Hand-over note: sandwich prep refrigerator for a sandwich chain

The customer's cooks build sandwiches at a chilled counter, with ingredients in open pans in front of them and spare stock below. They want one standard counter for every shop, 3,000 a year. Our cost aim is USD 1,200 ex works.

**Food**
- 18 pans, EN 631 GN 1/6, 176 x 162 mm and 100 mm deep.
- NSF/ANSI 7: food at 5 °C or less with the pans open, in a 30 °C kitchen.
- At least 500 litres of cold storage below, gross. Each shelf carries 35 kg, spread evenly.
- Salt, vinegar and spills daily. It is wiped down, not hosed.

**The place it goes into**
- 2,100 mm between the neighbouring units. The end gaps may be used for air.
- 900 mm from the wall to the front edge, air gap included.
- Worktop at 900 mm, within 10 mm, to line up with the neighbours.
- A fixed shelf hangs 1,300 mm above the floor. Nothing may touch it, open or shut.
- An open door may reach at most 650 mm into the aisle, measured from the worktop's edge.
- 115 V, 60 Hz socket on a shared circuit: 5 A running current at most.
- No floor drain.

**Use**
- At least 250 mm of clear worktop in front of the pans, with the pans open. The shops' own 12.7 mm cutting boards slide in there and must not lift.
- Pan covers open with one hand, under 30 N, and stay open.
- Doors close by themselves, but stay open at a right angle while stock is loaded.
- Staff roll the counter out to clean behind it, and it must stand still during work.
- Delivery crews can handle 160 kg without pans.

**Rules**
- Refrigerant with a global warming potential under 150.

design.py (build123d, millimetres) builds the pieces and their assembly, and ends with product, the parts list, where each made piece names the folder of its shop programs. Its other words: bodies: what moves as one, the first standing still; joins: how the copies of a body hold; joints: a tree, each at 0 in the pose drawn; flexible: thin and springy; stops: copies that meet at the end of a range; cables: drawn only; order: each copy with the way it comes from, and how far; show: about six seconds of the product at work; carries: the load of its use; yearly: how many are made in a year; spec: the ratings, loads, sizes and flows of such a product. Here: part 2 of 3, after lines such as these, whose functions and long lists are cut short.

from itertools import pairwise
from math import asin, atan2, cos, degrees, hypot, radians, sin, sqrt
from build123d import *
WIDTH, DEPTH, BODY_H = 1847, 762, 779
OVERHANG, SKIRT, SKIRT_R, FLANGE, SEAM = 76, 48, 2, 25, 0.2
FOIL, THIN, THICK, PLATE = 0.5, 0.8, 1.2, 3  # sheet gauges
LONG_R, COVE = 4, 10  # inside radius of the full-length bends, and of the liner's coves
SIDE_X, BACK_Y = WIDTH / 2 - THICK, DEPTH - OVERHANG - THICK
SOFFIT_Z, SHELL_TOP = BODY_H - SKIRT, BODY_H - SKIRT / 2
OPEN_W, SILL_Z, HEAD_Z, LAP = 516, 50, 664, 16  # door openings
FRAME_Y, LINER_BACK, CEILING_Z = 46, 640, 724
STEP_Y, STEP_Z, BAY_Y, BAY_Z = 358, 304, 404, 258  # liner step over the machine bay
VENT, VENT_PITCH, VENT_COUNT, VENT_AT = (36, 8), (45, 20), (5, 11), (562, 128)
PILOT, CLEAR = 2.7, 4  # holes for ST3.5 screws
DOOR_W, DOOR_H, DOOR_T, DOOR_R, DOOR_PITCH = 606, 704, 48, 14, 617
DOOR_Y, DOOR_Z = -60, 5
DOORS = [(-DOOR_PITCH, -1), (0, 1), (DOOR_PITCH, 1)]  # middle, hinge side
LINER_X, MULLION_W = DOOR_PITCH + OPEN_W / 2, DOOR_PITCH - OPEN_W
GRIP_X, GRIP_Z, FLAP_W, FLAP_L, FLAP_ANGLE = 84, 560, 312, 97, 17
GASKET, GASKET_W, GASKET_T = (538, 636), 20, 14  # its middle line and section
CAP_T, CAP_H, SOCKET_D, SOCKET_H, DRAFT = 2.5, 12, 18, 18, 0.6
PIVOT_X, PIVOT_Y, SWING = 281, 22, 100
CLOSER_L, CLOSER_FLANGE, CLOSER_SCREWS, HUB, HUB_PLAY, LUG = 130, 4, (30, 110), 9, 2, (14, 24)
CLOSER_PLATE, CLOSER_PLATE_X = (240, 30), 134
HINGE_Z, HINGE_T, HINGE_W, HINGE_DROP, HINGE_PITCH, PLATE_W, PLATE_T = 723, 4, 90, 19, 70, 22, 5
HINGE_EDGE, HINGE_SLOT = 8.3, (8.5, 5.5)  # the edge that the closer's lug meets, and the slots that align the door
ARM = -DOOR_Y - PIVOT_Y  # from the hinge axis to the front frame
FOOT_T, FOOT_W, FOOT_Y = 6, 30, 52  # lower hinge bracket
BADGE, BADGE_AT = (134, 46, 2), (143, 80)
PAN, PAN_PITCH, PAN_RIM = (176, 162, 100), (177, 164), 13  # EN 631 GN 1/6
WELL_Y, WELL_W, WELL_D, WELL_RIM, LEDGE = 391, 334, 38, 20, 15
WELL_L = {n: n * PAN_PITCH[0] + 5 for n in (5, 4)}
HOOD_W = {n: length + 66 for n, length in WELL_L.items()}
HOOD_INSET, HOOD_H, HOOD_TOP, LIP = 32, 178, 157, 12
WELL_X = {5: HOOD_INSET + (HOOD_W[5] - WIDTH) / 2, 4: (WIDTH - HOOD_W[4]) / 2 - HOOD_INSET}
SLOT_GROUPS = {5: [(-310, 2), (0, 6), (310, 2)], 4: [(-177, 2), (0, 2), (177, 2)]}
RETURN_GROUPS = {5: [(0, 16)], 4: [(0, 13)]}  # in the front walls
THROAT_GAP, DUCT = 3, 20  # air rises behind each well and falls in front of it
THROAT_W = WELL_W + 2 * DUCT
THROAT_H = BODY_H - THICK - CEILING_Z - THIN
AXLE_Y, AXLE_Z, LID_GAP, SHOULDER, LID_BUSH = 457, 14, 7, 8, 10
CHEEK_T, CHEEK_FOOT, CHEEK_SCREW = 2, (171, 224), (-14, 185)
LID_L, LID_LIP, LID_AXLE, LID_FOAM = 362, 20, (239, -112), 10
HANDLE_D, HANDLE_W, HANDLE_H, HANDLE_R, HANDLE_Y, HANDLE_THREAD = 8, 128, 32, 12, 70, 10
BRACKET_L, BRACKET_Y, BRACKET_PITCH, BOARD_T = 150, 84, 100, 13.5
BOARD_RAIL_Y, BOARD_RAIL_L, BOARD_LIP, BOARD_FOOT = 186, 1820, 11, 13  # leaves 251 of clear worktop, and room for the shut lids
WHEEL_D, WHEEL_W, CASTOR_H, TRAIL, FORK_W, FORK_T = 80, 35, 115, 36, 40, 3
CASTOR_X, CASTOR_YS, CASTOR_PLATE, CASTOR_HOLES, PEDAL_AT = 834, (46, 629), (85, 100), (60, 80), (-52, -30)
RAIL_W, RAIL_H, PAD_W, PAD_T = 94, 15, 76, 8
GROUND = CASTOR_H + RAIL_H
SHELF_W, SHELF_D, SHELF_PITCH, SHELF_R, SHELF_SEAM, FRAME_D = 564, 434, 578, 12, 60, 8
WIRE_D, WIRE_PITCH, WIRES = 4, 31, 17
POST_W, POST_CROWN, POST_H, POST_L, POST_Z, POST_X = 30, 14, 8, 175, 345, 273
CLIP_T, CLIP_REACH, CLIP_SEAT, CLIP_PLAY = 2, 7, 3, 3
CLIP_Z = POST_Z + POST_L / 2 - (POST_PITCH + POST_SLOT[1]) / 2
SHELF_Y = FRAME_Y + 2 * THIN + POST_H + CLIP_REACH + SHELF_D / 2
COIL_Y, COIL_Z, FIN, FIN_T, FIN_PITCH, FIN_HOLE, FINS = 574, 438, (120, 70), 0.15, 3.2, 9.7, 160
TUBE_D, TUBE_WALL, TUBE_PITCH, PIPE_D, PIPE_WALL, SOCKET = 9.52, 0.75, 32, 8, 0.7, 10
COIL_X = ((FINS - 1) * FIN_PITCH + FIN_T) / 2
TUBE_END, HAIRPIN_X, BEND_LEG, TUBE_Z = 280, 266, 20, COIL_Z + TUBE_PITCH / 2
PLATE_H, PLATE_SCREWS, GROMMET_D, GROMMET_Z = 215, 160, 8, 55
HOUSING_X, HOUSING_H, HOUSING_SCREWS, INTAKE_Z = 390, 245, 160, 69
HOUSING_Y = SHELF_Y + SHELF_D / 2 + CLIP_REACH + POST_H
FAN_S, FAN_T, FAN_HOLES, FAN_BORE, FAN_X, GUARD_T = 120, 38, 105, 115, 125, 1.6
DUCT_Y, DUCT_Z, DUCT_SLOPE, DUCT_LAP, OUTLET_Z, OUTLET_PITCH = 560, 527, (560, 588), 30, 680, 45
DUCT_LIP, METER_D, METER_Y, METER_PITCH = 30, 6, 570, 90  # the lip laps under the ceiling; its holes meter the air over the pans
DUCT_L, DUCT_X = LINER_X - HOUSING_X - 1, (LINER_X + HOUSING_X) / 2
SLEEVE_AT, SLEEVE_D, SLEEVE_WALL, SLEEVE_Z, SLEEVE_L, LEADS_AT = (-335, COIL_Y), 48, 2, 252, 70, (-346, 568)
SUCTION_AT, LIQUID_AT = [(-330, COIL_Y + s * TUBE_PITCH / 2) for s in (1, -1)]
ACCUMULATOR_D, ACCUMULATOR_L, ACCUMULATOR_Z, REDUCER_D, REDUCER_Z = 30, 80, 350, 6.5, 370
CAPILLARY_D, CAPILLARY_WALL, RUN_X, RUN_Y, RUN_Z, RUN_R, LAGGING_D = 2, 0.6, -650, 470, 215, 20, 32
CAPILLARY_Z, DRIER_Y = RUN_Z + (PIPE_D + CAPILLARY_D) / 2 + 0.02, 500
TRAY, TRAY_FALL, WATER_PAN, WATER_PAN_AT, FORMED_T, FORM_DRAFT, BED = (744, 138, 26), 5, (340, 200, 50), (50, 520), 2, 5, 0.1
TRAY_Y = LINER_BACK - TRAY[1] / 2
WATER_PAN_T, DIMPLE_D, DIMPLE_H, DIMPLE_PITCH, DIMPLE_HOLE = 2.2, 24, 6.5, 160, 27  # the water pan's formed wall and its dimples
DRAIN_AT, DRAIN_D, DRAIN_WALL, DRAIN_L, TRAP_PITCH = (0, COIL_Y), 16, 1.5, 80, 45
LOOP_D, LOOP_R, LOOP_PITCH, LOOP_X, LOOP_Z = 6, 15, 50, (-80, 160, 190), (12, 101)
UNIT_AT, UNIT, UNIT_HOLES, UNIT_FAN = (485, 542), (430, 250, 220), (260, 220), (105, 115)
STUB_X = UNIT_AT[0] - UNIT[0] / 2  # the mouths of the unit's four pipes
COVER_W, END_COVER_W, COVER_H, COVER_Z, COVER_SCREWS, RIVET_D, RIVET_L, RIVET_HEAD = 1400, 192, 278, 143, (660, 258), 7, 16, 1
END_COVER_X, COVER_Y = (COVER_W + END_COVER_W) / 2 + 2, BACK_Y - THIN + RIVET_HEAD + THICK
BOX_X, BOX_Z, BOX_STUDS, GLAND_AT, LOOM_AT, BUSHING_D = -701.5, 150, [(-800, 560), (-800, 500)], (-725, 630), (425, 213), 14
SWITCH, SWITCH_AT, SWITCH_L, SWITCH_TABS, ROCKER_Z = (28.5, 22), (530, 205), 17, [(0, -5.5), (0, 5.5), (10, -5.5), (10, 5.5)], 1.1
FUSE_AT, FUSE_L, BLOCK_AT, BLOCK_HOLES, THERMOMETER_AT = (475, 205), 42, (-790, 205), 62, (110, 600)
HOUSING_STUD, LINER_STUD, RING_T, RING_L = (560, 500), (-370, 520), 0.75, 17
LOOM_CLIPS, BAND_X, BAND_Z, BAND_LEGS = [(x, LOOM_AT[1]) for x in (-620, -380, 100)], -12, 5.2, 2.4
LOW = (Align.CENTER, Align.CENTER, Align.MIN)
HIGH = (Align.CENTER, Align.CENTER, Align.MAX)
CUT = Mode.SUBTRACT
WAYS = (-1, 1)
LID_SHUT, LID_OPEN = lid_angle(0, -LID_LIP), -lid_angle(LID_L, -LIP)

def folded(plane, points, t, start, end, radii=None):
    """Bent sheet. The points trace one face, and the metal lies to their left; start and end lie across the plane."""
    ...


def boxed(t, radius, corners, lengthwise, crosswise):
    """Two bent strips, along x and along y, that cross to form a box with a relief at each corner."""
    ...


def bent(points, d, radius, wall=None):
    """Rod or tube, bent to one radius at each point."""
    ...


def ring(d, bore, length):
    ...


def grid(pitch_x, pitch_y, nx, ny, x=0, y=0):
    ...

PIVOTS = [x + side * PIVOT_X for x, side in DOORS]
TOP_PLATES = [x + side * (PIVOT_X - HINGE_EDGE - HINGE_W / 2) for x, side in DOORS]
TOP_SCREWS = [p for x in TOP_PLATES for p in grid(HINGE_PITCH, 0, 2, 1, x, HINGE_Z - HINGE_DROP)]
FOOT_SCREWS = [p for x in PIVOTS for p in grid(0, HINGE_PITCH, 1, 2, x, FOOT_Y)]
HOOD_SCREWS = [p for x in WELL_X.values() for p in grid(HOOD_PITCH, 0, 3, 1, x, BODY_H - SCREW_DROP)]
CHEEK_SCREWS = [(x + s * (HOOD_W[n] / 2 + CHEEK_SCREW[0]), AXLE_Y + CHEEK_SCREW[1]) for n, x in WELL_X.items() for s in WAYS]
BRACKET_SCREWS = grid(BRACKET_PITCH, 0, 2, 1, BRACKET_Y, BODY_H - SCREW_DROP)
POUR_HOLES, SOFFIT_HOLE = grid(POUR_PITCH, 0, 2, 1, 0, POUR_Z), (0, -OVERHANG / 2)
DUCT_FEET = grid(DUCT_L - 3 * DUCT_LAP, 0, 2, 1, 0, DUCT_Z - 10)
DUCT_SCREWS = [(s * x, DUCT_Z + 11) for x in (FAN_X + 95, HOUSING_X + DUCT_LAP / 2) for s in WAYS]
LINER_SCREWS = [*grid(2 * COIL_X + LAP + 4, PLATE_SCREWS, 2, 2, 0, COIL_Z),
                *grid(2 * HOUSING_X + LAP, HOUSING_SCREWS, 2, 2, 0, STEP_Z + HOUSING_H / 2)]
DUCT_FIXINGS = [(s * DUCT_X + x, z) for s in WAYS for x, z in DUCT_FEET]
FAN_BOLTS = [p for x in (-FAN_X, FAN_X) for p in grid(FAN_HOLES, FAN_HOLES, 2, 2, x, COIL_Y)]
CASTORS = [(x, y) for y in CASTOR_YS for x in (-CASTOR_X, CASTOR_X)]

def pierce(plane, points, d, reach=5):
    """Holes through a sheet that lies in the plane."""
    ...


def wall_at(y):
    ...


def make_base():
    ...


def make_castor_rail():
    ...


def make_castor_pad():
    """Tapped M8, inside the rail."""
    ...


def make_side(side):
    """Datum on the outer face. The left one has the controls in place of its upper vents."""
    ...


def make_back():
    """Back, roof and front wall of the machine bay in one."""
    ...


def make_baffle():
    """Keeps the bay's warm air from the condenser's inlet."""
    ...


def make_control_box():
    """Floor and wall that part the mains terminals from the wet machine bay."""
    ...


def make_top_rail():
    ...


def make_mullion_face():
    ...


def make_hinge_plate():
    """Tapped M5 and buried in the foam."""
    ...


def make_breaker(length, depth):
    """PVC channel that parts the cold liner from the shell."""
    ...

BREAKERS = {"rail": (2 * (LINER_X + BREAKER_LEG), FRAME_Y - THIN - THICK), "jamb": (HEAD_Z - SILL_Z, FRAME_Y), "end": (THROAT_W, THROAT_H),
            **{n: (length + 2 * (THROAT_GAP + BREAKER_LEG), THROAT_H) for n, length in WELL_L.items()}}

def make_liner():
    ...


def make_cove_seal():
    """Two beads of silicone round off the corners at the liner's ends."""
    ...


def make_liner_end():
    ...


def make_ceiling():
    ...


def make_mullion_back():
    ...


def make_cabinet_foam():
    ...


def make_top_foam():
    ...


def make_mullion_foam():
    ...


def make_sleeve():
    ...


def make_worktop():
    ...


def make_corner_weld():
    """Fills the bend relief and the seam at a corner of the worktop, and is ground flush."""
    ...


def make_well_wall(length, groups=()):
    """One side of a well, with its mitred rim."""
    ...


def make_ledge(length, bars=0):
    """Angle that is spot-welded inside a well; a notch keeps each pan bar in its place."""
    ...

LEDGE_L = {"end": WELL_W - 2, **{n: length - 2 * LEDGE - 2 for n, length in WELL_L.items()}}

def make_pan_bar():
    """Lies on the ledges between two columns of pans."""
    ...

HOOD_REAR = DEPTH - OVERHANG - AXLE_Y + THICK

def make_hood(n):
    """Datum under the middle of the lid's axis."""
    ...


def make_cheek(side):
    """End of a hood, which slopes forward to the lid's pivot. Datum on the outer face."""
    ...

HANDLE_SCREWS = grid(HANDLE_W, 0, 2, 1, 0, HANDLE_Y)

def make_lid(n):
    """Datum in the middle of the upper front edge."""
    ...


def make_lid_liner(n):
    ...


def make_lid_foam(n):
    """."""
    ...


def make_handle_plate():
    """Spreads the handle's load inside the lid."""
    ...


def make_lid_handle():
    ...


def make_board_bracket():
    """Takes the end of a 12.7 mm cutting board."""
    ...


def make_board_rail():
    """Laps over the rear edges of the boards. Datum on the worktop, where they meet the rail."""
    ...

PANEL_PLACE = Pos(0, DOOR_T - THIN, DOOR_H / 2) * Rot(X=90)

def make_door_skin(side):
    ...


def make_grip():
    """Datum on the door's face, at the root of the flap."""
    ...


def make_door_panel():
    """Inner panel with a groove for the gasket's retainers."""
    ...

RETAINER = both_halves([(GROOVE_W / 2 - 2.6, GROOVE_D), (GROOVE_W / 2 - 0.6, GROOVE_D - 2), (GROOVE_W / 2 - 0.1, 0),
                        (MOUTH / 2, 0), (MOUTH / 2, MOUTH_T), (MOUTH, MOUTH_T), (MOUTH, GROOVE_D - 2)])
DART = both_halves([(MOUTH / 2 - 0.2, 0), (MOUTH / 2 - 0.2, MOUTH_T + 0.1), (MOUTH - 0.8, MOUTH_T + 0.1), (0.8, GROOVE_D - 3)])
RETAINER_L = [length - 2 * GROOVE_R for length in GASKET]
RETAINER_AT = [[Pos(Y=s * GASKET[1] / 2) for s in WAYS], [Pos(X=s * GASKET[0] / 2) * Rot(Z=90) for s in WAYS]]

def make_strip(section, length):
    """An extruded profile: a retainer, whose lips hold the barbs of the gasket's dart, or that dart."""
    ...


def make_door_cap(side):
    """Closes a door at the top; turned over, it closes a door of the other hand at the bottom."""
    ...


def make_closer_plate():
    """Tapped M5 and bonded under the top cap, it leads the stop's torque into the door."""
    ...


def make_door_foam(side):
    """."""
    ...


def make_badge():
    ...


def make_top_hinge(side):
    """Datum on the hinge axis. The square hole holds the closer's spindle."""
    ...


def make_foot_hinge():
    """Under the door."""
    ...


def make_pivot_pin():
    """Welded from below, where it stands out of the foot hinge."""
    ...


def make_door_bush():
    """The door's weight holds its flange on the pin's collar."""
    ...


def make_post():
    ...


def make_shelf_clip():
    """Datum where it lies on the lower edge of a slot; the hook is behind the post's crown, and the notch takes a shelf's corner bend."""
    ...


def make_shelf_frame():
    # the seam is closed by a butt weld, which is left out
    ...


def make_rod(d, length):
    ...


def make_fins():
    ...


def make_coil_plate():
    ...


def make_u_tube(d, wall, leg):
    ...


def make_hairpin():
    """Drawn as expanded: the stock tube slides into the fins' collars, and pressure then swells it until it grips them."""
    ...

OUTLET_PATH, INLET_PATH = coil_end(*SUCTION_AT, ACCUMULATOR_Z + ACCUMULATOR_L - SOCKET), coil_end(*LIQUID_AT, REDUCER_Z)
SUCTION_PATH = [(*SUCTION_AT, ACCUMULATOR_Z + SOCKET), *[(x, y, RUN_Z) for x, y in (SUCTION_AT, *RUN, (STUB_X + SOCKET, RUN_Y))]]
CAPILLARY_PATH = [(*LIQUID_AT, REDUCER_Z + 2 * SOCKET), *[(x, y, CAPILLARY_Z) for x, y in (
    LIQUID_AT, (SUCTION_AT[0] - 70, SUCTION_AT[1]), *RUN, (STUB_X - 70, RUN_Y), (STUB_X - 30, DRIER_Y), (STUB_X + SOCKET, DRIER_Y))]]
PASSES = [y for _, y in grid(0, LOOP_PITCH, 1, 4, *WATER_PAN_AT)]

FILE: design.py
LOOP_PATH = [(STUB_X + SOCKET, PASSES[0], LOOP_Z[1]), (LOOP_X[2], PASSES[0], LOOP_Z[1]),
             *[(LOOP_X[end], y, LOOP_Z[0]) for y, ends in zip(PASSES, ((2, 0), (0, 1), (1, 0), (0, 2))) for end in ends],
             (LOOP_X[2], PASSES[-1], LOOP_Z[1]), (STUB_X + SOCKET, PASSES[-1], LOOP_Z[1])]


def make_coil_end(path):
    return bent(path, PIPE_D, TUBE_PITCH / 2, PIPE_WALL)


def make_suction_line():
    return bent(SUCTION_PATH, PIPE_D, RUN_R, PIPE_WALL)


def make_reducer():
    """Takes the capillary into the coil's inlet."""
    return ring(REDUCER_D, CAPILLARY_D + 0.1, SOCKET + 2)


def make_capillary():
    """Soldered along the top of the suction line, whose gas it warms."""
    return bent(CAPILLARY_PATH, CAPILLARY_D, RUN_R, CAPILLARY_WALL)


def make_hot_gas_loop():
    """Lies in the water pan, between the compressor and the condenser, and evaporates the defrost water."""
    return bent(LOOP_PATH, LOOP_D, LOOP_R, PIPE_WALL)


def make_housing():
    """Lies on its back. Air enters low at the front, rises through the coil and leaves through the deck into the ducts."""
    x, lip, inset = HOUSING_X, HOUSING_Y + THICK - LINER_BACK, THICK + SEAM
    deck = Plane((0, HOUSING_H, HOUSING_Y), x_dir=(1, 0, 0), z_dir=(0, 1, 0))
    with BuildPart() as housing:
        add(boxed(THICK, THICK, [(s * x, HOUSING_H) for s in WAYS],
                  folded(Plane.YZ, [(HOUSING_H, lip), (HOUSING_H, 0), (0, 0)], THICK, inset - x, x - inset),
                  folded(Plane.XZ, [(x + LAP, lip), (x, lip), (x, 0), (-x, 0), (-x, lip), (-x - LAP, lip)], THICK, 0, HOUSING_H - inset)))
        with Locations((0, 0, lip)):  # clears the liner's cove
            Box(WIDTH, 2 * COVE, 2 * COVE, mode=CUT)
        with BuildSketch():
            Rectangle(TRAY[0] + 6, 2 * TRAY[2] + 8)  # the drip tray reaches out under the wall
            with Locations(*grid(VENT_PITCH[0], 13, 11, 5, 0, INTAKE_Z)):
                SlotOverall(*VENT)
        extrude(amount=-THICK, mode=CUT)
        add(pierce(Plane((0, -STEP_Z, 0)), DUCT_SCREWS[:2], PILOT), mode=CUT)
        add(pierce(Plane.YZ.offset(-x), [(HOUSING_STUD[1] - STEP_Z, HOUSING_Y - HOUSING_STUD[0])], 5.5), mode=CUT)
        add(pierce(deck, grid(2 * FAN_X, 0, 2, 1, 0, COIL_Y), FAN_BORE), mode=CUT)
        add(pierce(deck, FAN_BOLTS, 4.5), mode=CUT)
        add(pierce(Plane((0, -STEP_Z, lip)), LINER_SCREWS[4:], CLEAR), mode=CUT)
    return housing.part


DUCT_FACE = [(HOUSING_Y, DUCT_Z), (HOUSING_Y, DUCT_SLOPE[0]), (DUCT_Y, DUCT_SLOPE[1]), (DUCT_Y, CEILING_Z - THIN), (DUCT_Y + DUCT_LIP, CEILING_Z - THIN)]


def outlets(plane, count, level):
    with BuildPart() as slots:
        with BuildSketch(plane):
            with Locations(*grid(OUTLET_PITCH, 0, count, 1, 0, level)):
                SlotOverall(*VENT)
        extrude(amount=2, both=True)
    return slots.part


def make_fan_hood():
    """Sheds spills clear of the fans, and leads their air against the pans; a little of it rises behind the wells."""
    with BuildPart() as hood:
        add(folded(Plane.YZ, DUCT_FACE, THIN, -HOUSING_X - DUCT_LAP, HOUSING_X + DUCT_LAP))
        add(outlets(wall_at(DUCT_Y), 17, OUTLET_Z), mode=CUT)
        add(pierce(Plane.XY.offset(CEILING_Z), grid(METER_PITCH, 0, 9, 1, 0, METER_Y), METER_D), mode=CUT)
        add(pierce(wall_at(HOUSING_Y), DUCT_SCREWS, CLEAR), mode=CUT)
    return hood.part


def make_air_duct():
    """Carries the hood on to an end of the liner; the slots in its floor cool the shelves there."""
    x, rear = DUCT_L / 2, LINER_BACK - THIN
    with BuildPart() as duct:
        add(folded(Plane.YZ, [*DUCT_FACE[::-1], (rear, DUCT_Z), (rear, DUCT_Z - 20)], THIN, -x, x))
        with Locations((-x, rear, DUCT_Z), (x, rear, DUCT_Z)):  # clears the housing's flange
            Box(2 * LAP + 4, 4, 50, mode=CUT)
        add(outlets(wall_at(DUCT_Y), 9, OUTLET_Z), mode=CUT)
        add(outlets(Plane.XY.offset(DUCT_Z), 9, COIL_Y), mode=CUT)
        add(pierce(Plane.XY.offset(CEILING_Z), grid(METER_PITCH, 0, 5, 1, 0, METER_Y), METER_D), mode=CUT)
        add(pierce(wall_at(rear), DUCT_FEET, CLEAR), mode=CUT)
        add(pierce(wall_at(HOUSING_Y), grid(2 * (DUCT_X - DUCT_SCREWS[-1][0]), 0, 2, 1, 0, DUCT_SCREWS[-1][1]), PILOT), mode=CUT)
    return duct.part


def tray_form(size, inset, fall=0):
    """The outside of a formed tray, or with an inset its inside, upside down. The floor falls to the middle."""
    length, width, height = size
    with BuildPart() as form:
        with BuildSketch():
            RectangleRounded(length - 2 * inset, width - 2 * inset, 18 - inset)
        extrude(amount=height - inset + fall, taper=FORM_DRAFT)
        if fall:
            radius = length ** 2 / (8 * fall)
            with Locations((0, 0, height - radius)):
                Cylinder(radius - inset, 2 * width, rotation=(90, 0, 0), mode=Mode.INTERSECT)
        fillet(form.faces().sort_by(Axis.Z)[-1].edges(), COVE - inset)
    return form.part


TRAY_HOLES = [((x, TRAY_Y - y), d + 0.1) for (x, y), d in ((DRAIN_AT, DRAIN_D), (SLEEVE_AT, SLEEVE_D))]


def make_drip_tray():
    """Lies under all that is cold; its rear rim is sealed to the liner."""
    with BuildPart() as tray:
        add(tray_form(TRAY, 0, TRAY_FALL))
        add(tray_form(TRAY, FORMED_T, TRAY_FALL), mode=CUT)
        for at, d in TRAY_HOLES:
            add(pierce(Plane.XY, [at], d, 2 * TRAY[2]), mode=CUT)
    return tray.part


def water_pan_form(inset):
    with BuildPart() as form:
        add(tray_form(WATER_PAN, inset))
        with BuildSketch(Plane.XY.offset(WATER_PAN[2] - inset)):
            with GridLocations(DIMPLE_PITCH, 0, 2, 1):
                Circle(DIMPLE_D / 2 - inset)
        extrude(amount=DIMPLE_H, taper=FORM_DRAFT)
        fillet(form.edges().group_by(Axis.Z)[-1], COVE / 2 - inset)
    return form.part


def make_water_pan():
    """Its two dimples stand in holes of the base, and keep it under the drain."""
    with BuildPart() as pan:
        add(water_pan_form(0))
        add(water_pan_form(WATER_PAN_T), mode=CUT)
    return pan.part


def make_drain():
    return ring(DRAIN_D, DRAIN_D - 2 * DRAIN_WALL, DRAIN_L)


def make_cover(width, columns, vents=()):
    with BuildPart() as cover:
        with BuildSketch():
            Rectangle(width, COVER_H)
            with GridLocations(*COVER_SCREWS, columns, 2):
                Circle(3, mode=CUT)
            for x in vents:
                with Locations(*grid(*VENT_PITCH, 9, VENT_COUNT[1], x)):
                    SlotOverall(*VENT, mode=CUT)
        extrude(amount=THICK)
    return cover.part


def make_rear_cover():
    return make_cover(COVER_W, 3, vents=(-420, 60))


def make_end_cover():
    """Two screws open the condenser's inlet for brushing, or at the other end the control box."""
    return make_cover(END_COVER_W, 1)


# ---- Bought parts ----

def make_pan():
    with BuildPart() as pan:
        with BuildSketch():
            RectangleRounded(*PAN[:2], 8)
        extrude(amount=THIN)
        for wall, mode in (0, Mode.ADD), (THIN, CUT):
            with BuildPart(mode=mode) as bowl:
                with BuildSketch(Plane.XY.offset(THIN)):
                    RectangleRounded(PAN[0] - 2 * (PAN_RIM + wall), PAN[1] - 2 * (PAN_RIM + wall), 34 - wall)
                extrude(amount=wall - LIP - THIN)
                with BuildSketch(Plane.XY.offset(THIN - LIP)):  # below the stacking shoulder
                    RectangleRounded(PAN[0] - 2 * (PAN_RIM + wall + 3), PAN[1] - 2 * (PAN_RIM + wall + 3), 31 - wall)
                extrude(amount=LIP + wall - PAN[2], taper=3)
                fillet(bowl.faces().sort_by(Axis.Z)[0].edges(), 15 - wall)
    return pan.part


def make_gasket():
    # the bellows is hollow and holds a magnet strip
    with BuildPart() as gasket:
        with BuildSketch():
            RectangleRounded(GASKET[0] + GASKET_W, GASKET[1] + GASKET_W, 3)
            Rectangle(GASKET[0] - GASKET_W, GASKET[1] - GASKET_W, mode=CUT)
        extrude(amount=-GASKET_T)
        for places, length in zip(RETAINER_AT, RETAINER_L):
            with Locations(*places):
                add(make_strip(DART, length))
    return gasket.part

def make_closer_body():
    """Holds the closing spring and the 90 degree detent. Its lug is the door's stop, and meets the hinge with a whole flank."""
    flank = [Vector(-HINGE_EDGE, r).rotate(Axis.Z, -SWING) for r in LUG]
    with BuildPart() as body:
        with BuildSketch():
            SlotCenterPoint((-CLOSER_SCREWS[1] / 2, 0), (0, 0), 18)
        extrude(amount=CLOSER_FLANGE)
        with BuildSketch():
            SlotCenterPoint((7, 0), (0, 0), 22)
        extrude(amount=CLOSER_FLANGE + 3.5)
        Cylinder(SOCKET_D / 2 - 0.25, CLOSER_L - 1, align=HIGH)
        with BuildSketch():
            Polygon(*[(p.X, -p.Y) for p in flank], *reversed(flank), align=None)
        extrude(amount=HINGE_Z - DOOR_Z - DOOR_H)
        Cylinder(6.1, 80, mode=CUT)
        add(pierce(Plane.XY, [(-x, 0) for x in CLOSER_SCREWS], 5.5), mode=CUT)
    return body.part


def make_closer_spindle():
    """Its square floats up and down in the hinge, so that the foot alone carries the door."""
    shoulder = HINGE_Z - DOOR_Z - DOOR_H - HINGE_T - HUB_PLAY
    with BuildPart() as spindle:
        with Locations((0, 0, shoulder)):
            Cylinder(6, 40 + shoulder, align=HIGH)
            Box(HUB, HUB, HINGE_T + 2 * HUB_PLAY, align=LOW)
    return spindle.part


def make_castor_plate():
    with BuildPart() as plate:
        with BuildSketch():
            RectangleRounded(*CASTOR_PLATE, 7.5)
            with GridLocations(*CASTOR_HOLES, 2, 2):
                Circle(4.5, mode=CUT)
        extrude(amount=-PLATE)
        Cylinder(29, 8, align=HIGH)  # upper race
        Cylinder(6, 17, align=HIGH)  # king pin
        with Locations((0, 0, -16.2)):
            Cylinder(9, 3, align=HIGH)
    return plate.part


HUB_AT = (0, -TRAIL, WHEEL_D / 2 - CASTOR_H)

def make_castor_fork():
    x, crown = FORK_W / 2 + FORK_T, -13
    with BuildPart() as fork:
        with BuildSketch(Plane.YZ) as leg:
            Polygon((32, crown), (-32, crown), (-59, -17), (-48, -91), (-24, -87), (32, -24), align=None)
            fillet(leg.vertices().group_by(Axis.Y)[0] + leg.vertices().group_by(Axis.Y)[1], 11)
        extrude(amount=x, both=True)
        with Locations((0, 0, crown - FORK_T), (0, -133, 0)):
            Box(FORK_W, 200, 100, align=HIGH, mode=CUT)
        with Locations((0, 0, crown)):  # lower race
            Cylinder(32, 5, align=LOW)
        Hole(6.1)
        for at, d, length in (HUB_AT, 10, 2 * x + 16), ((0, *PEDAL_AT), 5, 2 * x + 2):  # axle and pedal rivet
            with Locations(at):
                Cylinder(d / 2, length, rotation=(0, 90, 0))
        with BuildSketch(Plane.YZ.offset(x), Plane.YZ.offset(-x - 6.5)):
            with Locations(HUB_AT[1:]):
                RegularPolygon(8, 6, major_radius=False)
        extrude(amount=6.5)
    return fork.part


def make_castor_wheel():
    with BuildPart() as wheel:
        Cylinder(WHEEL_D / 2, WHEEL_W)
        fillet(wheel.edges().filter_by(GeomType.CIRCLE), 8)
        with Locations((0, 0, -WHEEL_W / 2), (0, 0, WHEEL_W / 2)):
            Cylinder(26, 12, mode=CUT)
        Cylinder(11, FORK_W - 0.4)
        Hole(5.1)
    return wheel.part


def make_castor_pedal():
    x, tread = FORK_W / 2 - 0.4, [(-30, -2), (-45, -16)]
    with BuildPart() as pedal:
        add(folded(Plane.YZ, [(0, 1), *tread], 2, -x, x))
        add(folded(Plane.YZ, [(-15, -0.5), *tread], 2, -x - 5, x + 5))
        Cylinder(4, 2 * x, rotation=(0, 90, 0))
        Cylinder(2.6, FORK_W, rotation=(0, 90, 0), mode=CUT)
    return pedal.part


def make_unit_frame():
    """Tray, condenser, shroud and fan motor of the condensing unit; air enters at +x."""
    length, width, height = UNIT
    with BuildPart() as frame:
        Box(length, width, 2, align=LOW)
        add(pierce(Plane.XY, grid(*UNIT_HOLES, 2, 2), 8.7), mode=CUT)
        with Locations((length / 2 - 32, 0)):
            Box(64, width - 30, height, align=LOW)
        with Locations((length / 2, 0, height / 2)), GridLocations(0, 8, 1, 26):
            Box(10, 4, height - 20, mode=CUT)
        with Locations(Location((UNIT_FAN[0], 0, UNIT_FAN[1]), (0, 90, 0))):
            with Locations((0, 0, 15)):
                Cylinder(92, 62)
                Cylinder(90, 62, mode=CUT)
            with Locations((0, 0, -42)):
                Cylinder(38, 50)
            Cylinder(3, 36)
            with Locations((0, 0, -17)):  # finger guard
                Cylinder(92, 2)
                with PolarLocations(64, 24):
                    Box(44, 8, 2, mode=CUT)
        with Locations((UNIT_FAN[0] - 42, 0)):
            Box(30, 40, UNIT_FAN[1], align=LOW)
    return frame.part


def make_rotor(d, hub, height, shaft):
    with BuildPart() as rotor:
        with PolarLocations(d / 4, 5), Locations(Rot(X=35)):
            Box(d / 2, 1.4 * height, 1.5)
        Cylinder(d / 2, height, mode=Mode.INTERSECT)
        Cylinder(hub / 2, height)
        Hole(shaft / 2 + 0.1)
    return rotor.part


POT_X, TERMINAL_Y, TERMINAL_Z = -105, 100, 110


def make_compressor():
    with BuildPart() as pot:
        with Locations((POT_X, 0, 20)):
            Cylinder(80, 160, align=LOW)
            fillet(pot.edges().filter_by(GeomType.CIRCLE), 40)
            Box(170, 110, 3)
        with Locations((POT_X, 0, 2)), GridLocations(145, 85, 2, 2):  # rubber feet
            Cylinder(11, 18, align=LOW)
        with Locations((POT_X, TERMINAL_Y - 15, TERMINAL_Z)):  # relay, overload and terminals
            Box(60, 30, 50)
    return pot.part


def make_unit_pipes():
    """In the cabinet's datum: suction, hot gas out and back, and the liquid line with its drier."""
    coil, side, low = UNIT_AT[0] + UNIT[0] / 2 - 64, UNIT_AT[1] + UNIT[1] / 2, 40
    drier, drop = (STUB_X + 20, DRIER_Y), (STUB_X + 40, RUN_Y)
    with BuildPart() as pipes:
        add(bent([(STUB_X, RUN_Y, RUN_Z), (*drop, RUN_Z), (*drop, TERMINAL_Z), (UNIT_AT[0] + POT_X, UNIT_AT[1], TERMINAL_Z)], PIPE_D + 1.5, 12, PIPE_WALL))
        for y, length in (PASSES[-1], 60), (PASSES[0], coil - STUB_X):
            with Locations(Location((STUB_X, y, LOOP_Z[1]), (0, 90, 0))):
                add(ring(LOOP_D + 1.5, LOOP_D + 0.1, length))
        add(bent([(coil + 32, side - 15, low), (coil + 32, side - 4, low), (drier[0], side - 4, low), (*drier, low), (*drier, CAPILLARY_Z),
                  (STUB_X, DRIER_Y, CAPILLARY_Z)], 6, 8))
        with Locations((*drier, 100)):
            Cylinder(9, 80, align=LOW)
        add(pierce(Plane.YZ.offset(STUB_X), [(DRIER_Y, CAPILLARY_Z)], CAPILLARY_D + 0.1, SOCKET + 1), mode=CUT)
        with Locations((*UNIT_AT, THICK)):
            add(make_compressor(), mode=CUT)
    return pipes.part


def make_accumulator():
    # its standpipe, baffle and oil bleed are left out
    return make_stepped((PIPE_D + 3, 0, ACCUMULATOR_L), (ACCUMULATOR_D, SOCKET, ACCUMULATOR_L - SOCKET), bore=PIPE_D + 0.1)


def make_lagging():
    """Keeps the suction line from sweating."""
    with BuildPart() as lagging:
        add(bent([(*SUCTION_AT, SLEEVE_Z), *SUCTION_PATH[1:-1], (STUB_X - 80, RUN_Y, RUN_Z)], LAGGING_D, RUN_R, (LAGGING_D - PIPE_D - 0.1) / 2))
        add(bent(CAPILLARY_PATH, CAPILLARY_D + 1, RUN_R), mode=CUT)
    return lagging.part


def make_drain_trap():
    """Its water seal keeps the fans from drawing the bay's warm air up the drain."""
    path = [(-k * TRAP_PITCH, 0, z) for k, z in ((0, 20), (0, -96), (1, -96), (1, -26), (2, -26), (2, -150))]
    return bent(path, DRAIN_D + 4, 20, 2.5)


def make_fan_frame():
    with BuildPart() as frame:
        with BuildSketch():
            RectangleRounded(FAN_S, FAN_S, 6)
            Circle(FAN_BORE / 2, mode=CUT)
            with GridLocations(FAN_HOLES, FAN_HOLES, 2, 2):
                Circle(2.15, mode=CUT)
        extrude(amount=-FAN_T)
        Cylinder(32, 5, align=HIGH)
        Cylinder(3, FAN_T, align=HIGH)
        with PolarLocations(45, 3):
            Box(28, 5, 5, align=HIGH)
    return frame.part


def make_fan_guard():
    # welded of round wire
    with BuildPart() as guard:
        with BuildSketch():
            for radius in range(58, 10, -7):
                Circle(radius)
                Circle(radius - GUARD_T, mode=CUT)
            for angle in 45, -45:
                Rectangle(hypot(FAN_HOLES, FAN_HOLES), 2 * GUARD_T, rotation=angle)
            with GridLocations(FAN_HOLES, FAN_HOLES, 2, 2):
                Circle(4)
                Circle(2.25, mode=CUT)
        extrude(amount=GUARD_T)
    return guard.part


def make_sleeve_seal():
    with BuildPart() as seal:
        with BuildSketch():
            Circle(SLEEVE_D / 2 - SLEEVE_WALL)
            for at, d in (SUCTION_AT, PIPE_D), (LIQUID_AT, CAPILLARY_D), (LEADS_AT, 4):
                with Locations(Vector(at) - Vector(SLEEVE_AT)):
                    Circle(d / 2 + 0.02, mode=CUT)
        extrude(amount=SLEEVE_L)
    return seal.part


def make_panel_unit(cut_out, rim, depth):
    """Controller or switch that snaps into the left side."""
    with BuildPart() as unit:
        Box(*rim, align=LOW)
        Box(cut_out[0] - 0.2, cut_out[1] - 0.2, depth, align=HIGH)
        with BuildSketch(Plane.XZ):
            x = cut_out[0] / 2
            Polygon((-x + 0.1, -6), (x - 0.1, -6), (x + 0.5, -THIN), (-x - 0.5, -THIN), align=None)
        extrude(amount=3, both=True)
    return unit.part


def make_switch():
    with BuildPart() as switch:
        add(make_panel_unit(SWITCH, (31, 25, 2.2), SWITCH_L))
        Box(26.2, 20.3, 11, mode=CUT)
        add(pierce(Plane.XZ, [(0, ROCKER_Z)], 1.3, 10.6), mode=CUT)
        with Locations(*[(x, y, -SWITCH_L) for x, y in SWITCH_TABS]):
            Box(0.8, 6.3, 9, align=HIGH)
    return switch.part


def make_rocker():
    with BuildPart() as rocker:
        with BuildSketch(Plane.XZ):
            Circle(13)
            Polygon((0, 1.4), (-14, 3.4), (-14, -2), (14, -2), (14, 3.4), align=None, mode=Mode.INTERSECT)
        extrude(amount=10, both=True)
        Cylinder(0.6, 21.1, rotation=(90, 0, 0))
    return rocker.part


def make_terminal_block():
    with BuildPart() as block:
        Box(BLOCK_HOLES + 10, 20, 3, align=LOW)
        with GridLocations(16, 0, 3, 1):
            Box(14, 20, 14, align=LOW)
        add(pierce(Plane.XY, grid(BLOCK_HOLES, 0, 2, 1), CLEAR), mode=CUT)
    return block.part


def make_ring_terminal(stud):
    with BuildPart() as terminal:
        Cylinder(4, RING_T, align=LOW)
        Box(9, 2.8, RING_T, align=(Align.MIN, Align.CENTER, Align.MIN))
        with Locations((RING_L - 5, 0, 2.2)):
            Cylinder(2.15, 10, rotation=(0, 90, 0))
        Hole(stud / 2 + 0.15)
    return terminal.part


def make_p_clip():
    with BuildPart() as clip:
        with BuildSketch(Plane.XZ):
            with Locations((BAND_X, 0)):
                Rectangle(17, BAND_LEGS, align=(Align.MIN, Align.MIN))
            with Locations((BAND_X, BAND_Z)):
                Circle(BAND_Z)
                Circle(4, mode=CUT)
        extrude(amount=5, both=True)
        Hole(2.2)
    return clip.part


def make_bumper():
    """Keeps the rear vents 50 from the wall."""
    with BuildPart() as bumper:
        Cylinder(12.5, 50, align=LOW)
        with Locations((0, 0, 50)):
            CounterBoreHole(2.75, 6, 46)
    return bumper.part


def make_rivet_nut():
    """Its closed end keeps the foam out of the thread."""
    # the collar that setting raises behind the sheet is left out
    with BuildPart() as nut:
        add(make_stepped((RIVET_D, -RIVET_L, 0), (10, 0, RIVET_HEAD)))
        Hole(2.5, RIVET_L)
    return nut.part


def make_plug():
    with BuildPart() as plug:
        Box(26, 46, 27, align=LOW)
        fillet(plug.edges().filter_by(Axis.Y), 6)
        with Locations(*[(x, 31.5, 18.7) for x in (-6.35, 6.35)]):
            Box(1.5, 17.5, 6.35)
        with Locations((0, 33, 6.8)):
            Cylinder(2.4, 20.6, rotation=(90, 0, 0))
    return plug.part


def make_stepped(*steps, bore=0):
    """A round standard part: each step is a diameter, from z, to z."""
    with BuildPart() as part:
        for d, low, high in steps:
            with Locations((0, 0, low)):
                Cylinder(d / 2, high - low, align=LOW)
        if bore:
            Hole(bore / 2)
    return part.part


def make_screw(d, length, head, height):
    with BuildPart() as screw:
        Cylinder(head / 2, height, align=LOW)
        fillet(screw.edges().sort_by(Axis.Z)[-1], 0.7 * height)
        Cylinder(d / 2, length, align=HIGH)
        with Locations((0, 0, height)), PolarLocations(0, 2, angular_range=180):
            Box(0.9 * d, 0.2 * d, height, mode=CUT)
    return screw.part


def make_hexagon(d, flats, height, length=0, flange=0):
    """A bolt if it has a length, else a nut."""
    with BuildPart() as part:
        with BuildSketch():
            RegularPolygon(flats / 2, 6, major_radius=False)
        extrude(amount=height)
        if flange:
            Cylinder(flange / 2, 1, align=LOW)
        if length:
            Cylinder(d / 2, length, align=HIGH)
        else:
            Hole(d / 2)
    return part.part


# ---- Places ----

CAB = Pos(Z=GROUND)
TOP = CAB * Pos(Z=BODY_H)
FRONT, REAR, DOWN, RIGHT, LEFT = Rot(X=90), Rot(X=-90), Rot(X=180), Rot(Y=90), Rot(Y=-90)  # where a piece's z points
DOOR_AT = [(CAB * Pos(x, DOOR_Y, DOOR_Z), side) for x, side in DOORS]
PANEL_AT = [at * PANEL_PLACE for at, _ in DOOR_AT]
CLOSER_AT = [at * Pos(side * PIVOT_X, PIVOT_Y, DOOR_H) * Rot(Z=90 - 90 * side) for at, side in DOOR_AT]
CORNER_AT = [TOP * Pos(x, y) * Rot(Z=turn) for (x, y), turn in zip(grid(WIDTH, DEPTH, 2, 2, 0, DEPTH / 2 - OVERHANG), (180, 90, 270, 0))]
WELL_AT = {n: TOP * Pos(x, WELL_Y) for n, x in WELL_X.items()}
LID_AT = {n: TOP * Pos(x, AXLE_Y, AXLE_Z) * Rot(X=LID_OPEN) * Pos(0, -LID_AXLE[0], -LID_AXLE[1]) for n, x in WELL_X.items()}
AXLE_AT = [TOP * Pos(x + s * (HOOD_W[n] / 2 - CHEEK_T), AXLE_Y, AXLE_Z) * Rot(Y=-90 * s) for n, x in WELL_X.items() for s in WAYS]
CASTOR_AT = [Pos(x, y, CASTOR_H) for x, y in CASTORS]
SHELF_AT = [CAB * Pos(k * SHELF_PITCH, SHELF_Y, CLIP_Z + CLIP_SEAT + FRAME_D / 2) for k in (-1, 0, 1)]
POST_XS = [POST_X - SHELF_PITCH, -POST_X, POST_X, SHELF_PITCH - POST_X]
POST_AT = [*[CAB * Pos(x, FRAME_Y + 2 * THIN) for x in POST_XS], *[CAB * Pos(x, HOUSING_Y) * Rot(Z=180) for x in POST_XS],
           *[CAB * Pos(s * LINER_X, SHELF_Y + y) * Rot(Z=90 * s) for s in WAYS for y in (-150, 150)]]
COIL = CAB * Pos(0, COIL_Y, COIL_Z)
PLATE_AT = [COIL * Pos(X=s * COIL_X) * Rot(Y=90 - 90 * s) for s in WAYS]
BEND_AT = [COIL * Pos(SOCKET - TUBE_END - BEND_LEG, 1.5 * k * TUBE_PITCH, (abs(k) - 1) * TUBE_PITCH / 2) * Rot(X=90 * k) for k in (-1, 0, 1)]
GROMMET_AT = [CAB * Pos(-COIL_X, LEADS_AT[1], COIL_Z + s * GROMMET_Z) * LEFT for s in WAYS]
FAN_AT = [CAB * Pos(x, COIL_Y, STEP_Z + HOUSING_H - THICK) for x in (-FAN_X, FAN_X)]
UNIT_PLACE = CAB * Pos(*UNIT_AT, THICK)
NUT_AT = [CAB * Pos(x, y, STEP_Z + HOUSING_H - THICK - FAN_T) * Rot(Y=180) for x, y in FAN_BOLTS]
GLAND_PLACE = CAB * Pos(*GLAND_AT, BOX_Z) * DOWN
PLUG_AT = Pos(GLAND_AT[0], BACK_Y + 260)


def on_rear(x, z, y=COVER_Y):
    return CAB * Pos(x, y, z) * REAR


def on_left(y, z):
    return CAB * Pos(-SIDE_X, y, z) * LEFT * Rot(Z=-90)


STUD_AT = [*[CAB * Pos(x, y, BOX_Z) for x, y in BOX_STUDS], CAB * Pos(-HOUSING_X, *HOUSING_STUD) * RIGHT, on_rear(*LINER_STUD, LINER_BACK) * DOWN * Rot(Z=-90)]
RING_AT, FAN_RING_AT = [at * Pos(Z=THICK + 5) for at in STUD_AT], NUT_AT[::4]
BAND_AT = [on_rear(x, z, BAY_Y) * Rot(Z=90) for x, z in LOOM_CLIPS]
ROCKER_AT = on_left(*SWITCH_AT) * Pos(Z=ROCKER_Z) * Rot(Y=-8)


if __name__ == "__main__":
    rail, plate, mullion_face, mullion_back, mullion_foam = make_castor_rail(), make_hinge_plate(), make_mullion_face(), make_mullion_back(), make_mullion_foam()
    breaker = {key: make_breaker(*size) for key, size in BREAKERS.items()}
    liner_end, well_end, bar, pan = make_liner_end(), make_well_wall(WELL_W), make_pan_bar(), make_pan()
    ledge = {"end": make_ledge(LEDGE_L["end"]), **{n: make_ledge(LEDGE_L[n], n - 1) for n in WELL_L}}
    corner_weld, pour_cap, duct, end_cover, closer_plate = make_corner_weld(), make_stepped((40, 0, 0.3)), make_air_duct(), make_end_cover(), make_closer_plate()
    gasket_rail, gasket_stile = [make_strip(RETAINER, length) for length in RETAINER_L]

    handle, handle_plate, bracket, grip, panel, gasket = make_lid_handle(), make_handle_plate(), make_board_bracket(), make_grip(), make_door_panel(), make_gasket()
    cheek, skin, cap, door_foam, top_hinge = [{s: make(s) for s in WAYS} for make in (make_cheek, make_door_skin, make_door_cap, make_door_foam, make_top_hinge)]
    closer, spindle, foot_hinge, pin, bush = make_closer_body(), make_closer_spindle(), make_foot_hinge(), make_pivot_pin(), make_door_bush()
    pad, castor, fork, wheel, pedal = make_castor_pad(), make_castor_plate(), make_castor_fork(), make_castor_wheel(), make_castor_pedal()
    post, clip, frame = make_post(), make_shelf_clip(), make_shelf_frame()

    shelf_bar, shelf_wire = make_rod(FRAME_D, SHELF_W - FRAME_D), make_rod(WIRE_D, SHELF_D + FRAME_D)
    coil_plate, fan, rotor, guard = make_coil_plate(), make_fan_frame(), make_rotor(112, 64, 30, 6), make_fan_guard()
    hairpin, return_bend = make_hairpin(), make_u_tube(PIPE_D, PIPE_WALL, BEND_LEG)
    tapping, long_tapping = [make_screw(3.5, length, 6.6, 2.9) for length in (6.5, 9.5)]
    m5, long_m5, longer_m5 = [make_screw(5, length, 9.5, 2.75) for length in (12, 16, 20)]
    m4, long_m4 = make_screw(4, 10, 8, 3.1), make_stepped((4, -50, 0), (7, 0, 4))
    m8, m6 = make_hexagon(8, 13, 5.3, 16), make_hexagon(6, 10, 4, 12)
    m6_nut, m5_nut, m4_nut = make_hexagon(6, 10, 7), make_hexagon(5, 8, 5, flange=11.8), make_hexagon(4, 7, 5)
    axle, washer = make_stepped((6, -11, 0), (SHOULDER, 0, 12), (13, 12, 17.5)), ring(12, 6.4, 1.6)
    lid_bush = make_stepped((14, 0, 6), (LID_BUSH, 6, 10), bore=SHOULDER + 0.2)
    grommet = make_stepped((12, -1.8, 0), (GROMMET_D, 0, THICK), (12, THICK, THICK + 1.8), bore=5)
    bushing = make_stepped((17, -1.5, 0), (BUSHING_D, 0, THICK), (BUSHING_D + 1, THICK, 4), bore=11)
    rivet_nut, clinch_nut = make_rivet_nut(), make_stepped((8.7, -0.9, 0), (11, 0, 4), bore=6)
    m5_ring, m4_ring, p_clip, bumper = make_ring_terminal(5), make_ring_terminal(4), make_p_clip(), make_bumper()

    assembly = Compound(children=[
        CAB * make_base(),  # Base
        *[CAB * Pos(s * CASTOR_X, 0, -RAIL_H) * rail for s in WAYS],  # Castor rail
        *[at * Pos(Z=PLATE) * pad for at in CASTOR_AT],  # Castor pad
        CAB * Pos(X=-SIDE_X) * make_side(-1),  # Left side
        CAB * Pos(X=SIDE_X) * make_side(1),  # Right side
        CAB * make_back(),  # Back
        CAB * Pos(UNIT_AT[0] + UNIT[0] / 2 + 1.5, 0, THICK) * make_baffle(),  # Baffle
        CAB * make_control_box(),  # Control box
        CAB * make_top_rail(),  # Top rail
        *[CAB * Pos(s * DOOR_PITCH / 2, THIN, (SILL_Z + HEAD_Z) / 2) * FRONT * mullion_face for s in WAYS],  # Mullion face
        *[CAB * Pos(x, FOOT_Y, THICK) * Rot(Z=90) * plate for x in PIVOTS],  # Hinge plate
        *[CAB * Pos(x, THIN + THICK, HINGE_Z - HINGE_DROP) * REAR * plate for x in TOP_PLATES],  # Hinge plate
        *[CAB * Pos(0, THIN + THICK, z) * Rot(Y=turn) * breaker["rail"] for z, turn in ((SILL_Z, 0), (HEAD_Z, 180))],  # Rail breaker
        *[CAB * Pos(x + s * OPEN_W / 2, THIN, (SILL_Z + HEAD_Z) / 2) * Rot(Y=-90 * s) * breaker["jamb"] for x, _ in DOORS for s in WAYS],  # Jamb breaker
        *[WELL_AT[5] * Pos(0, s * THROAT_W / 2, -THICK - THROAT_H) * Rot(Z=90 - 90 * s) * FRONT * breaker[5] for s in WAYS],  # Left well breaker
        *[WELL_AT[4] * Pos(0, s * THROAT_W / 2, -THICK - THROAT_H) * Rot(Z=90 - 90 * s) * FRONT * breaker[4] for s in WAYS],  # Right well breaker
        *[at * Pos(s * (WELL_L[n] / 2 + THROAT_GAP), 0, -THICK - THROAT_H) * Rot(Z=-90 * s) * FRONT * breaker["end"] for n, at in WELL_AT.items() for s in WAYS],  # End breaker
        CAB * make_liner(),  # Liner
        *[CAB * Pos(X=s * (LINER_X + THIN / 2)) * liner_end for s in WAYS],  # Liner end
        CAB * make_cove_seal(),  # Cove seal
        CAB * Pos(LINER_X, *THERMOMETER_AT) * LEFT * make_stepped((52, 0, 14)),  # Thermometer
        CAB * Pos(Z=CEILING_Z) * make_ceiling(),  # Ceiling
        *[CAB * Pos(s * DOOR_PITCH / 2, FRAME_Y + THIN, SILL_Z) * mullion_back for s in WAYS],  # Mullion back
        CAB * make_cabinet_foam(),  # Cabinet foam
        CAB * make_top_foam(),  # Top foam
        *[CAB * Pos(s * DOOR_PITCH / 2, THIN, SILL_Z) * mullion_foam for s in WAYS],  # Mullion foam
        *[on_rear(x, z, BACK_Y - THIN) * pour_cap for x, z in POUR_HOLES],  # Pour cap
        CAB * Pos(*SOFFIT_HOLE, SOFFIT_Z) * DOWN * pour_cap,  # Pour cap
        CAB * Pos(*SLEEVE_AT, SLEEVE_Z) * make_sleeve(),  # Pipe sleeve
        CAB * Pos(*SLEEVE_AT, SLEEVE_Z) * make_sleeve_seal(),  # Sleeve seal
        TOP * make_worktop(),  # Worktop
        *[at * corner_weld for at in CORNER_AT],  # Corner weld
        WELL_AT[5] * Pos(Y=-WELL_W / 2) * make_well_wall(WELL_L[5], groups=RETURN_GROUPS[5]),  # Left well front
        WELL_AT[4] * Pos(Y=-WELL_W / 2) * make_well_wall(WELL_L[4], groups=RETURN_GROUPS[4]),  # Right well front
        WELL_AT[5] * Pos(Y=WELL_W / 2) * Rot(Z=180) * make_well_wall(WELL_L[5], groups=SLOT_GROUPS[5]),  # Left well rear
        WELL_AT[4] * Pos(Y=WELL_W / 2) * Rot(Z=180) * make_well_wall(WELL_L[4], groups=SLOT_GROUPS[4]),  # Right well rear
        *[at * Pos(X=s * WELL_L[n] / 2) * Rot(Z=90 * s) * well_end for n, at in WELL_AT.items() for s in WAYS],  # Well end
        *[WELL_AT[5] * Pos(0, s * WELL_W / 2, -WELL_D) * Rot(Z=90 + 90 * s) * ledge[5] for s in WAYS],  # Left ledge
        *[WELL_AT[4] * Pos(0, s * WELL_W / 2, -WELL_D) * Rot(Z=90 + 90 * s) * ledge[4] for s in WAYS],  # Right ledge
        *[at * Pos(s * WELL_L[n] / 2, 0, THICK - WELL_D) * Rot(Z=90 * s) * ledge["end"] for n, at in WELL_AT.items() for s in WAYS],  # End ledge
        *[at * Pos(x, 0, -WELL_D) * bar for n, at in WELL_AT.items() for x, _ in grid(*PAN_PITCH, n - 1, 1)],  # Pan bar
        *[at * Pos(x, y, THICK - WELL_D) * pan for n, at in WELL_AT.items() for x, y in grid(*PAN_PITCH, n, 2)],  # Pan
        TOP * Pos(WELL_X[5], AXLE_Y) * make_hood(5),  # Left hood
        TOP * Pos(WELL_X[4], AXLE_Y) * make_hood(4),  # Right hood
        *[TOP * Pos(x - HOOD_W[n] / 2, AXLE_Y) * cheek[-1] for n, x in WELL_X.items()],  # Left cheek
        *[TOP * Pos(x + HOOD_W[n] / 2, AXLE_Y) * cheek[1] for n, x in WELL_X.items()],  # Right cheek
        *[TOP * Pos(x, y, CHEEK_T) * tapping for x, y in CHEEK_SCREWS],  # Cheek screw
        *[on_rear(x, z, AXLE_Y + HOOD_REAR) * tapping for x, z in HOOD_SCREWS],  # Hood screw
        LID_AT[5] * make_lid(5),  # Left lid
        LID_AT[4] * make_lid(4),  # Right lid
        LID_AT[5] * make_lid_liner(5),  # Left lid liner
        LID_AT[4] * make_lid_liner(4),  # Right lid liner
        LID_AT[5] * Pos(Z=-THIN - LID_FOAM) * make_lid_foam(5),  # Left lid foam
        LID_AT[4] * Pos(Z=-THIN - LID_FOAM) * make_lid_foam(4),  # Right lid foam
        *[at * Pos(Y=HANDLE_Y) * handle for at in LID_AT.values()],  # Lid handle
        *[at * Pos(0, HANDLE_Y, -THIN - PLATE) * handle_plate for at in LID_AT.values()],  # Handle plate
        *[at * Pos(x, y, -THIN - PLATE) * DOWN * m4 for at in LID_AT.values() for x, y in HANDLE_SCREWS],  # Handle screw
        *[at * axle for at in AXLE_AT],  # Lid pivot
        *[at * lid_bush for at in AXLE_AT],  # Lid bush
        *[at * Pos(Z=-CHEEK_T) * DOWN * washer for at in AXLE_AT],  # Pivot washer
        *[at * Pos(Z=-CHEEK_T - 1.6) * DOWN * m6_nut for at in AXLE_AT],  # Pivot nut
        *[TOP * Pos(s * WIDTH / 2, BRACKET_Y) * Rot(Z=90 - 90 * s) * bracket for s in WAYS],  # Board bracket
        *[CAB * Pos(s * (WIDTH / 2 + THICK), y, z) * Rot(Y=90 * s) * tapping for s in WAYS for y, z in BRACKET_SCREWS],  # Bracket screw
        TOP * Pos(Y=BOARD_RAIL_Y) * make_board_rail(),  # Board rail
        *[at * skin[s] for at, s in DOOR_AT[:1]],  # Left door skin
        *[at * skin[s] for at, s in DOOR_AT[1:]],  # Right door skin
        *[at * door_foam[s] for at, s in DOOR_AT[:1]],  # Left door foam
        *[at * door_foam[s] for at, s in DOOR_AT[1:]],  # Right door foam
        *[at * (Pos(Z=DOOR_H) if s < 0 else Rot(Y=180)) * cap[-1] for at, s in DOOR_AT],  # Left door cap
        *[at * (Pos(Z=DOOR_H) if s > 0 else Rot(Y=180)) * cap[1] for at, s in DOOR_AT],  # Right door cap
        *[at * Pos(-s * GRIP_X, 0, GRIP_Z) * grip for at, s in DOOR_AT],  # Grip
        *[at * panel for at in PANEL_AT],  # Door panel
        *[at * place * gasket_rail for at in PANEL_AT for place in RETAINER_AT[0]],  # Gasket rail
        *[at * place * gasket_stile for at in PANEL_AT for place in RETAINER_AT[1]],  # Gasket stile
        *[at * gasket for at in PANEL_AT],  # Gasket
        DOOR_AT[2][0] * Pos(BADGE_AT[0], 0, BADGE_AT[1]) * FRONT * make_badge(),  # Badge
        *[at * closer for at in CLOSER_AT],  # Closer
        *[at * spindle for at in CLOSER_AT],  # Closer spindle
        *[at * Pos(-x, 0, CLOSER_FLANGE) * m5 for at in CLOSER_AT for x in CLOSER_SCREWS],  # Closer screw
        *[at * Pos(-CLOSER_PLATE_X, 0, -CAP_T - PLATE_T) * closer_plate for at in CLOSER_AT],  # Closer plate
        *[at * Pos(s * PIVOT_X, PIVOT_Y) * bush for at, s in DOOR_AT],  # Door bush
        *[CAB * Pos(x, -ARM, HINGE_Z) * top_hinge[-1] for x in PIVOTS[:1]],  # Left top hinge
        *[CAB * Pos(x, -ARM, HINGE_Z) * top_hinge[1] for x in PIVOTS[1:]],  # Right top hinge
        *[CAB * Pos(x, -ARM) * foot_hinge for x in PIVOTS],  # Foot hinge
        *[CAB * Pos(x, -ARM) * pin for x in PIVOTS],  # Pivot pin
        *[CAB * Pos(x, THIN - HINGE_T, z) * FRONT * m5 for x, z in TOP_SCREWS],  # Hinge screw
        *[CAB * Pos(x, y, -FOOT_T) * DOWN * long_m5 for x, y in FOOT_SCREWS],  # Foot screw
        *[at * castor for at in CASTOR_AT],  # Castor plate
        *[at * fork for at in CASTOR_AT],  # Castor fork
        *[at * Pos(HUB_AT) * RIGHT * wheel for at in CASTOR_AT],  # Castor wheel
        *[at * Pos(0, *PEDAL_AT) * pedal for at in CASTOR_AT[:2]],  # Castor pedal
        *[at * Pos(x, y, -PLATE) * DOWN * Rot(Z=90) * m8 for at in CASTOR_AT for x, y in grid(*CASTOR_HOLES, 2, 2)],  # Castor bolt
        *[at * Pos(Z=POST_Z + POST_L / 2) * post for at in POST_AT],  # Shelf post
        *[at * Pos(-CLIP_T / 2, POST_H, CLIP_Z) * Plane.YZ.location * clip for at in POST_AT],  # Shelf clip
        *[at * frame for at in SHELF_AT],  # Shelf frame
        *[at * RIGHT * shelf_bar for at in SHELF_AT],  # Shelf bar
        *[at * Pos(x, 0, (FRAME_D + WIRE_D) / 2 - 0.04) * FRONT * shelf_wire for at in SHELF_AT for x, _ in grid(WIRE_PITCH, 0, WIRES, 1)],  # Shelf wire
        COIL * Plane.YZ.offset(-COIL_X).location * make_fins(),  # Evaporator fins
        *[at * coil_plate for at in PLATE_AT],  # Coil plate
        *[COIL * Pos(HAIRPIN_X, y, z) * Rot(Z=180) * hairpin for y, z in grid(2 * TUBE_PITCH, TUBE_PITCH, 2, 2)],  # Hairpin
        *[at * return_bend for at in BEND_AT],  # Return bend
        CAB * make_coil_end(INLET_PATH),  # Inlet bend
        CAB * make_coil_end(OUTLET_PATH),  # Outlet bend
        CAB * Pos(*SUCTION_AT, ACCUMULATOR_Z) * make_accumulator(),  # Accumulator
        CAB * make_suction_line(),  # Suction line
        CAB * Pos(*LIQUID_AT, REDUCER_Z) * make_reducer(),  # Reducer
        CAB * make_capillary(),  # Capillary
        CAB * make_lagging(),  # Pipe insulation
        *[at * grommet for at in GROMMET_AT],  # Grommet
        GROMMET_AT[0] * make_stepped((6, -30, 10)),  # Air probe

        CAB * Pos(0, HOUSING_Y, STEP_Z) * FRONT * make_housing(),  # Evaporator housing
        *[CAB * Pos(x, LINER_BACK - THICK, z) * FRONT * tapping for x, z in LINER_SCREWS],  # Liner screw
        *[at * fan for at in FAN_AT],  # Fan frame
        *[at * Pos(Z=-21) * rotor for at in FAN_AT],  # Fan rotor
        *[at * Pos(Z=THICK) * guard for at in FAN_AT],  # Fan guard
        *[CAB * Pos(x, y, STEP_Z + HOUSING_H + GUARD_T) * long_m4 for x, y in FAN_BOLTS],  # Fan screw
        *[at * m4_ring for at in FAN_RING_AT],  # Fan earth terminal
        *[at * Pos(Z=RING_T * (at in FAN_RING_AT)) * m4_nut for at in NUT_AT],  # Fan nut

        CAB * make_fan_hood(),  # Fan hood
        *[CAB * Pos(X=s * DUCT_X) * duct for s in WAYS],  # Air duct
        *[CAB * Pos(x, LINER_BACK - THIN, z) * FRONT * tapping for x, z in DUCT_FIXINGS],  # Duct screw
        *[CAB * Pos(x, HOUSING_Y - THIN, z) * FRONT * tapping for x, z in DUCT_SCREWS],  # Duct screw
        CAB * Pos(0, TRAY_Y, STEP_Z + BED + TRAY[2]) * DOWN * make_drip_tray(),  # Drip tray
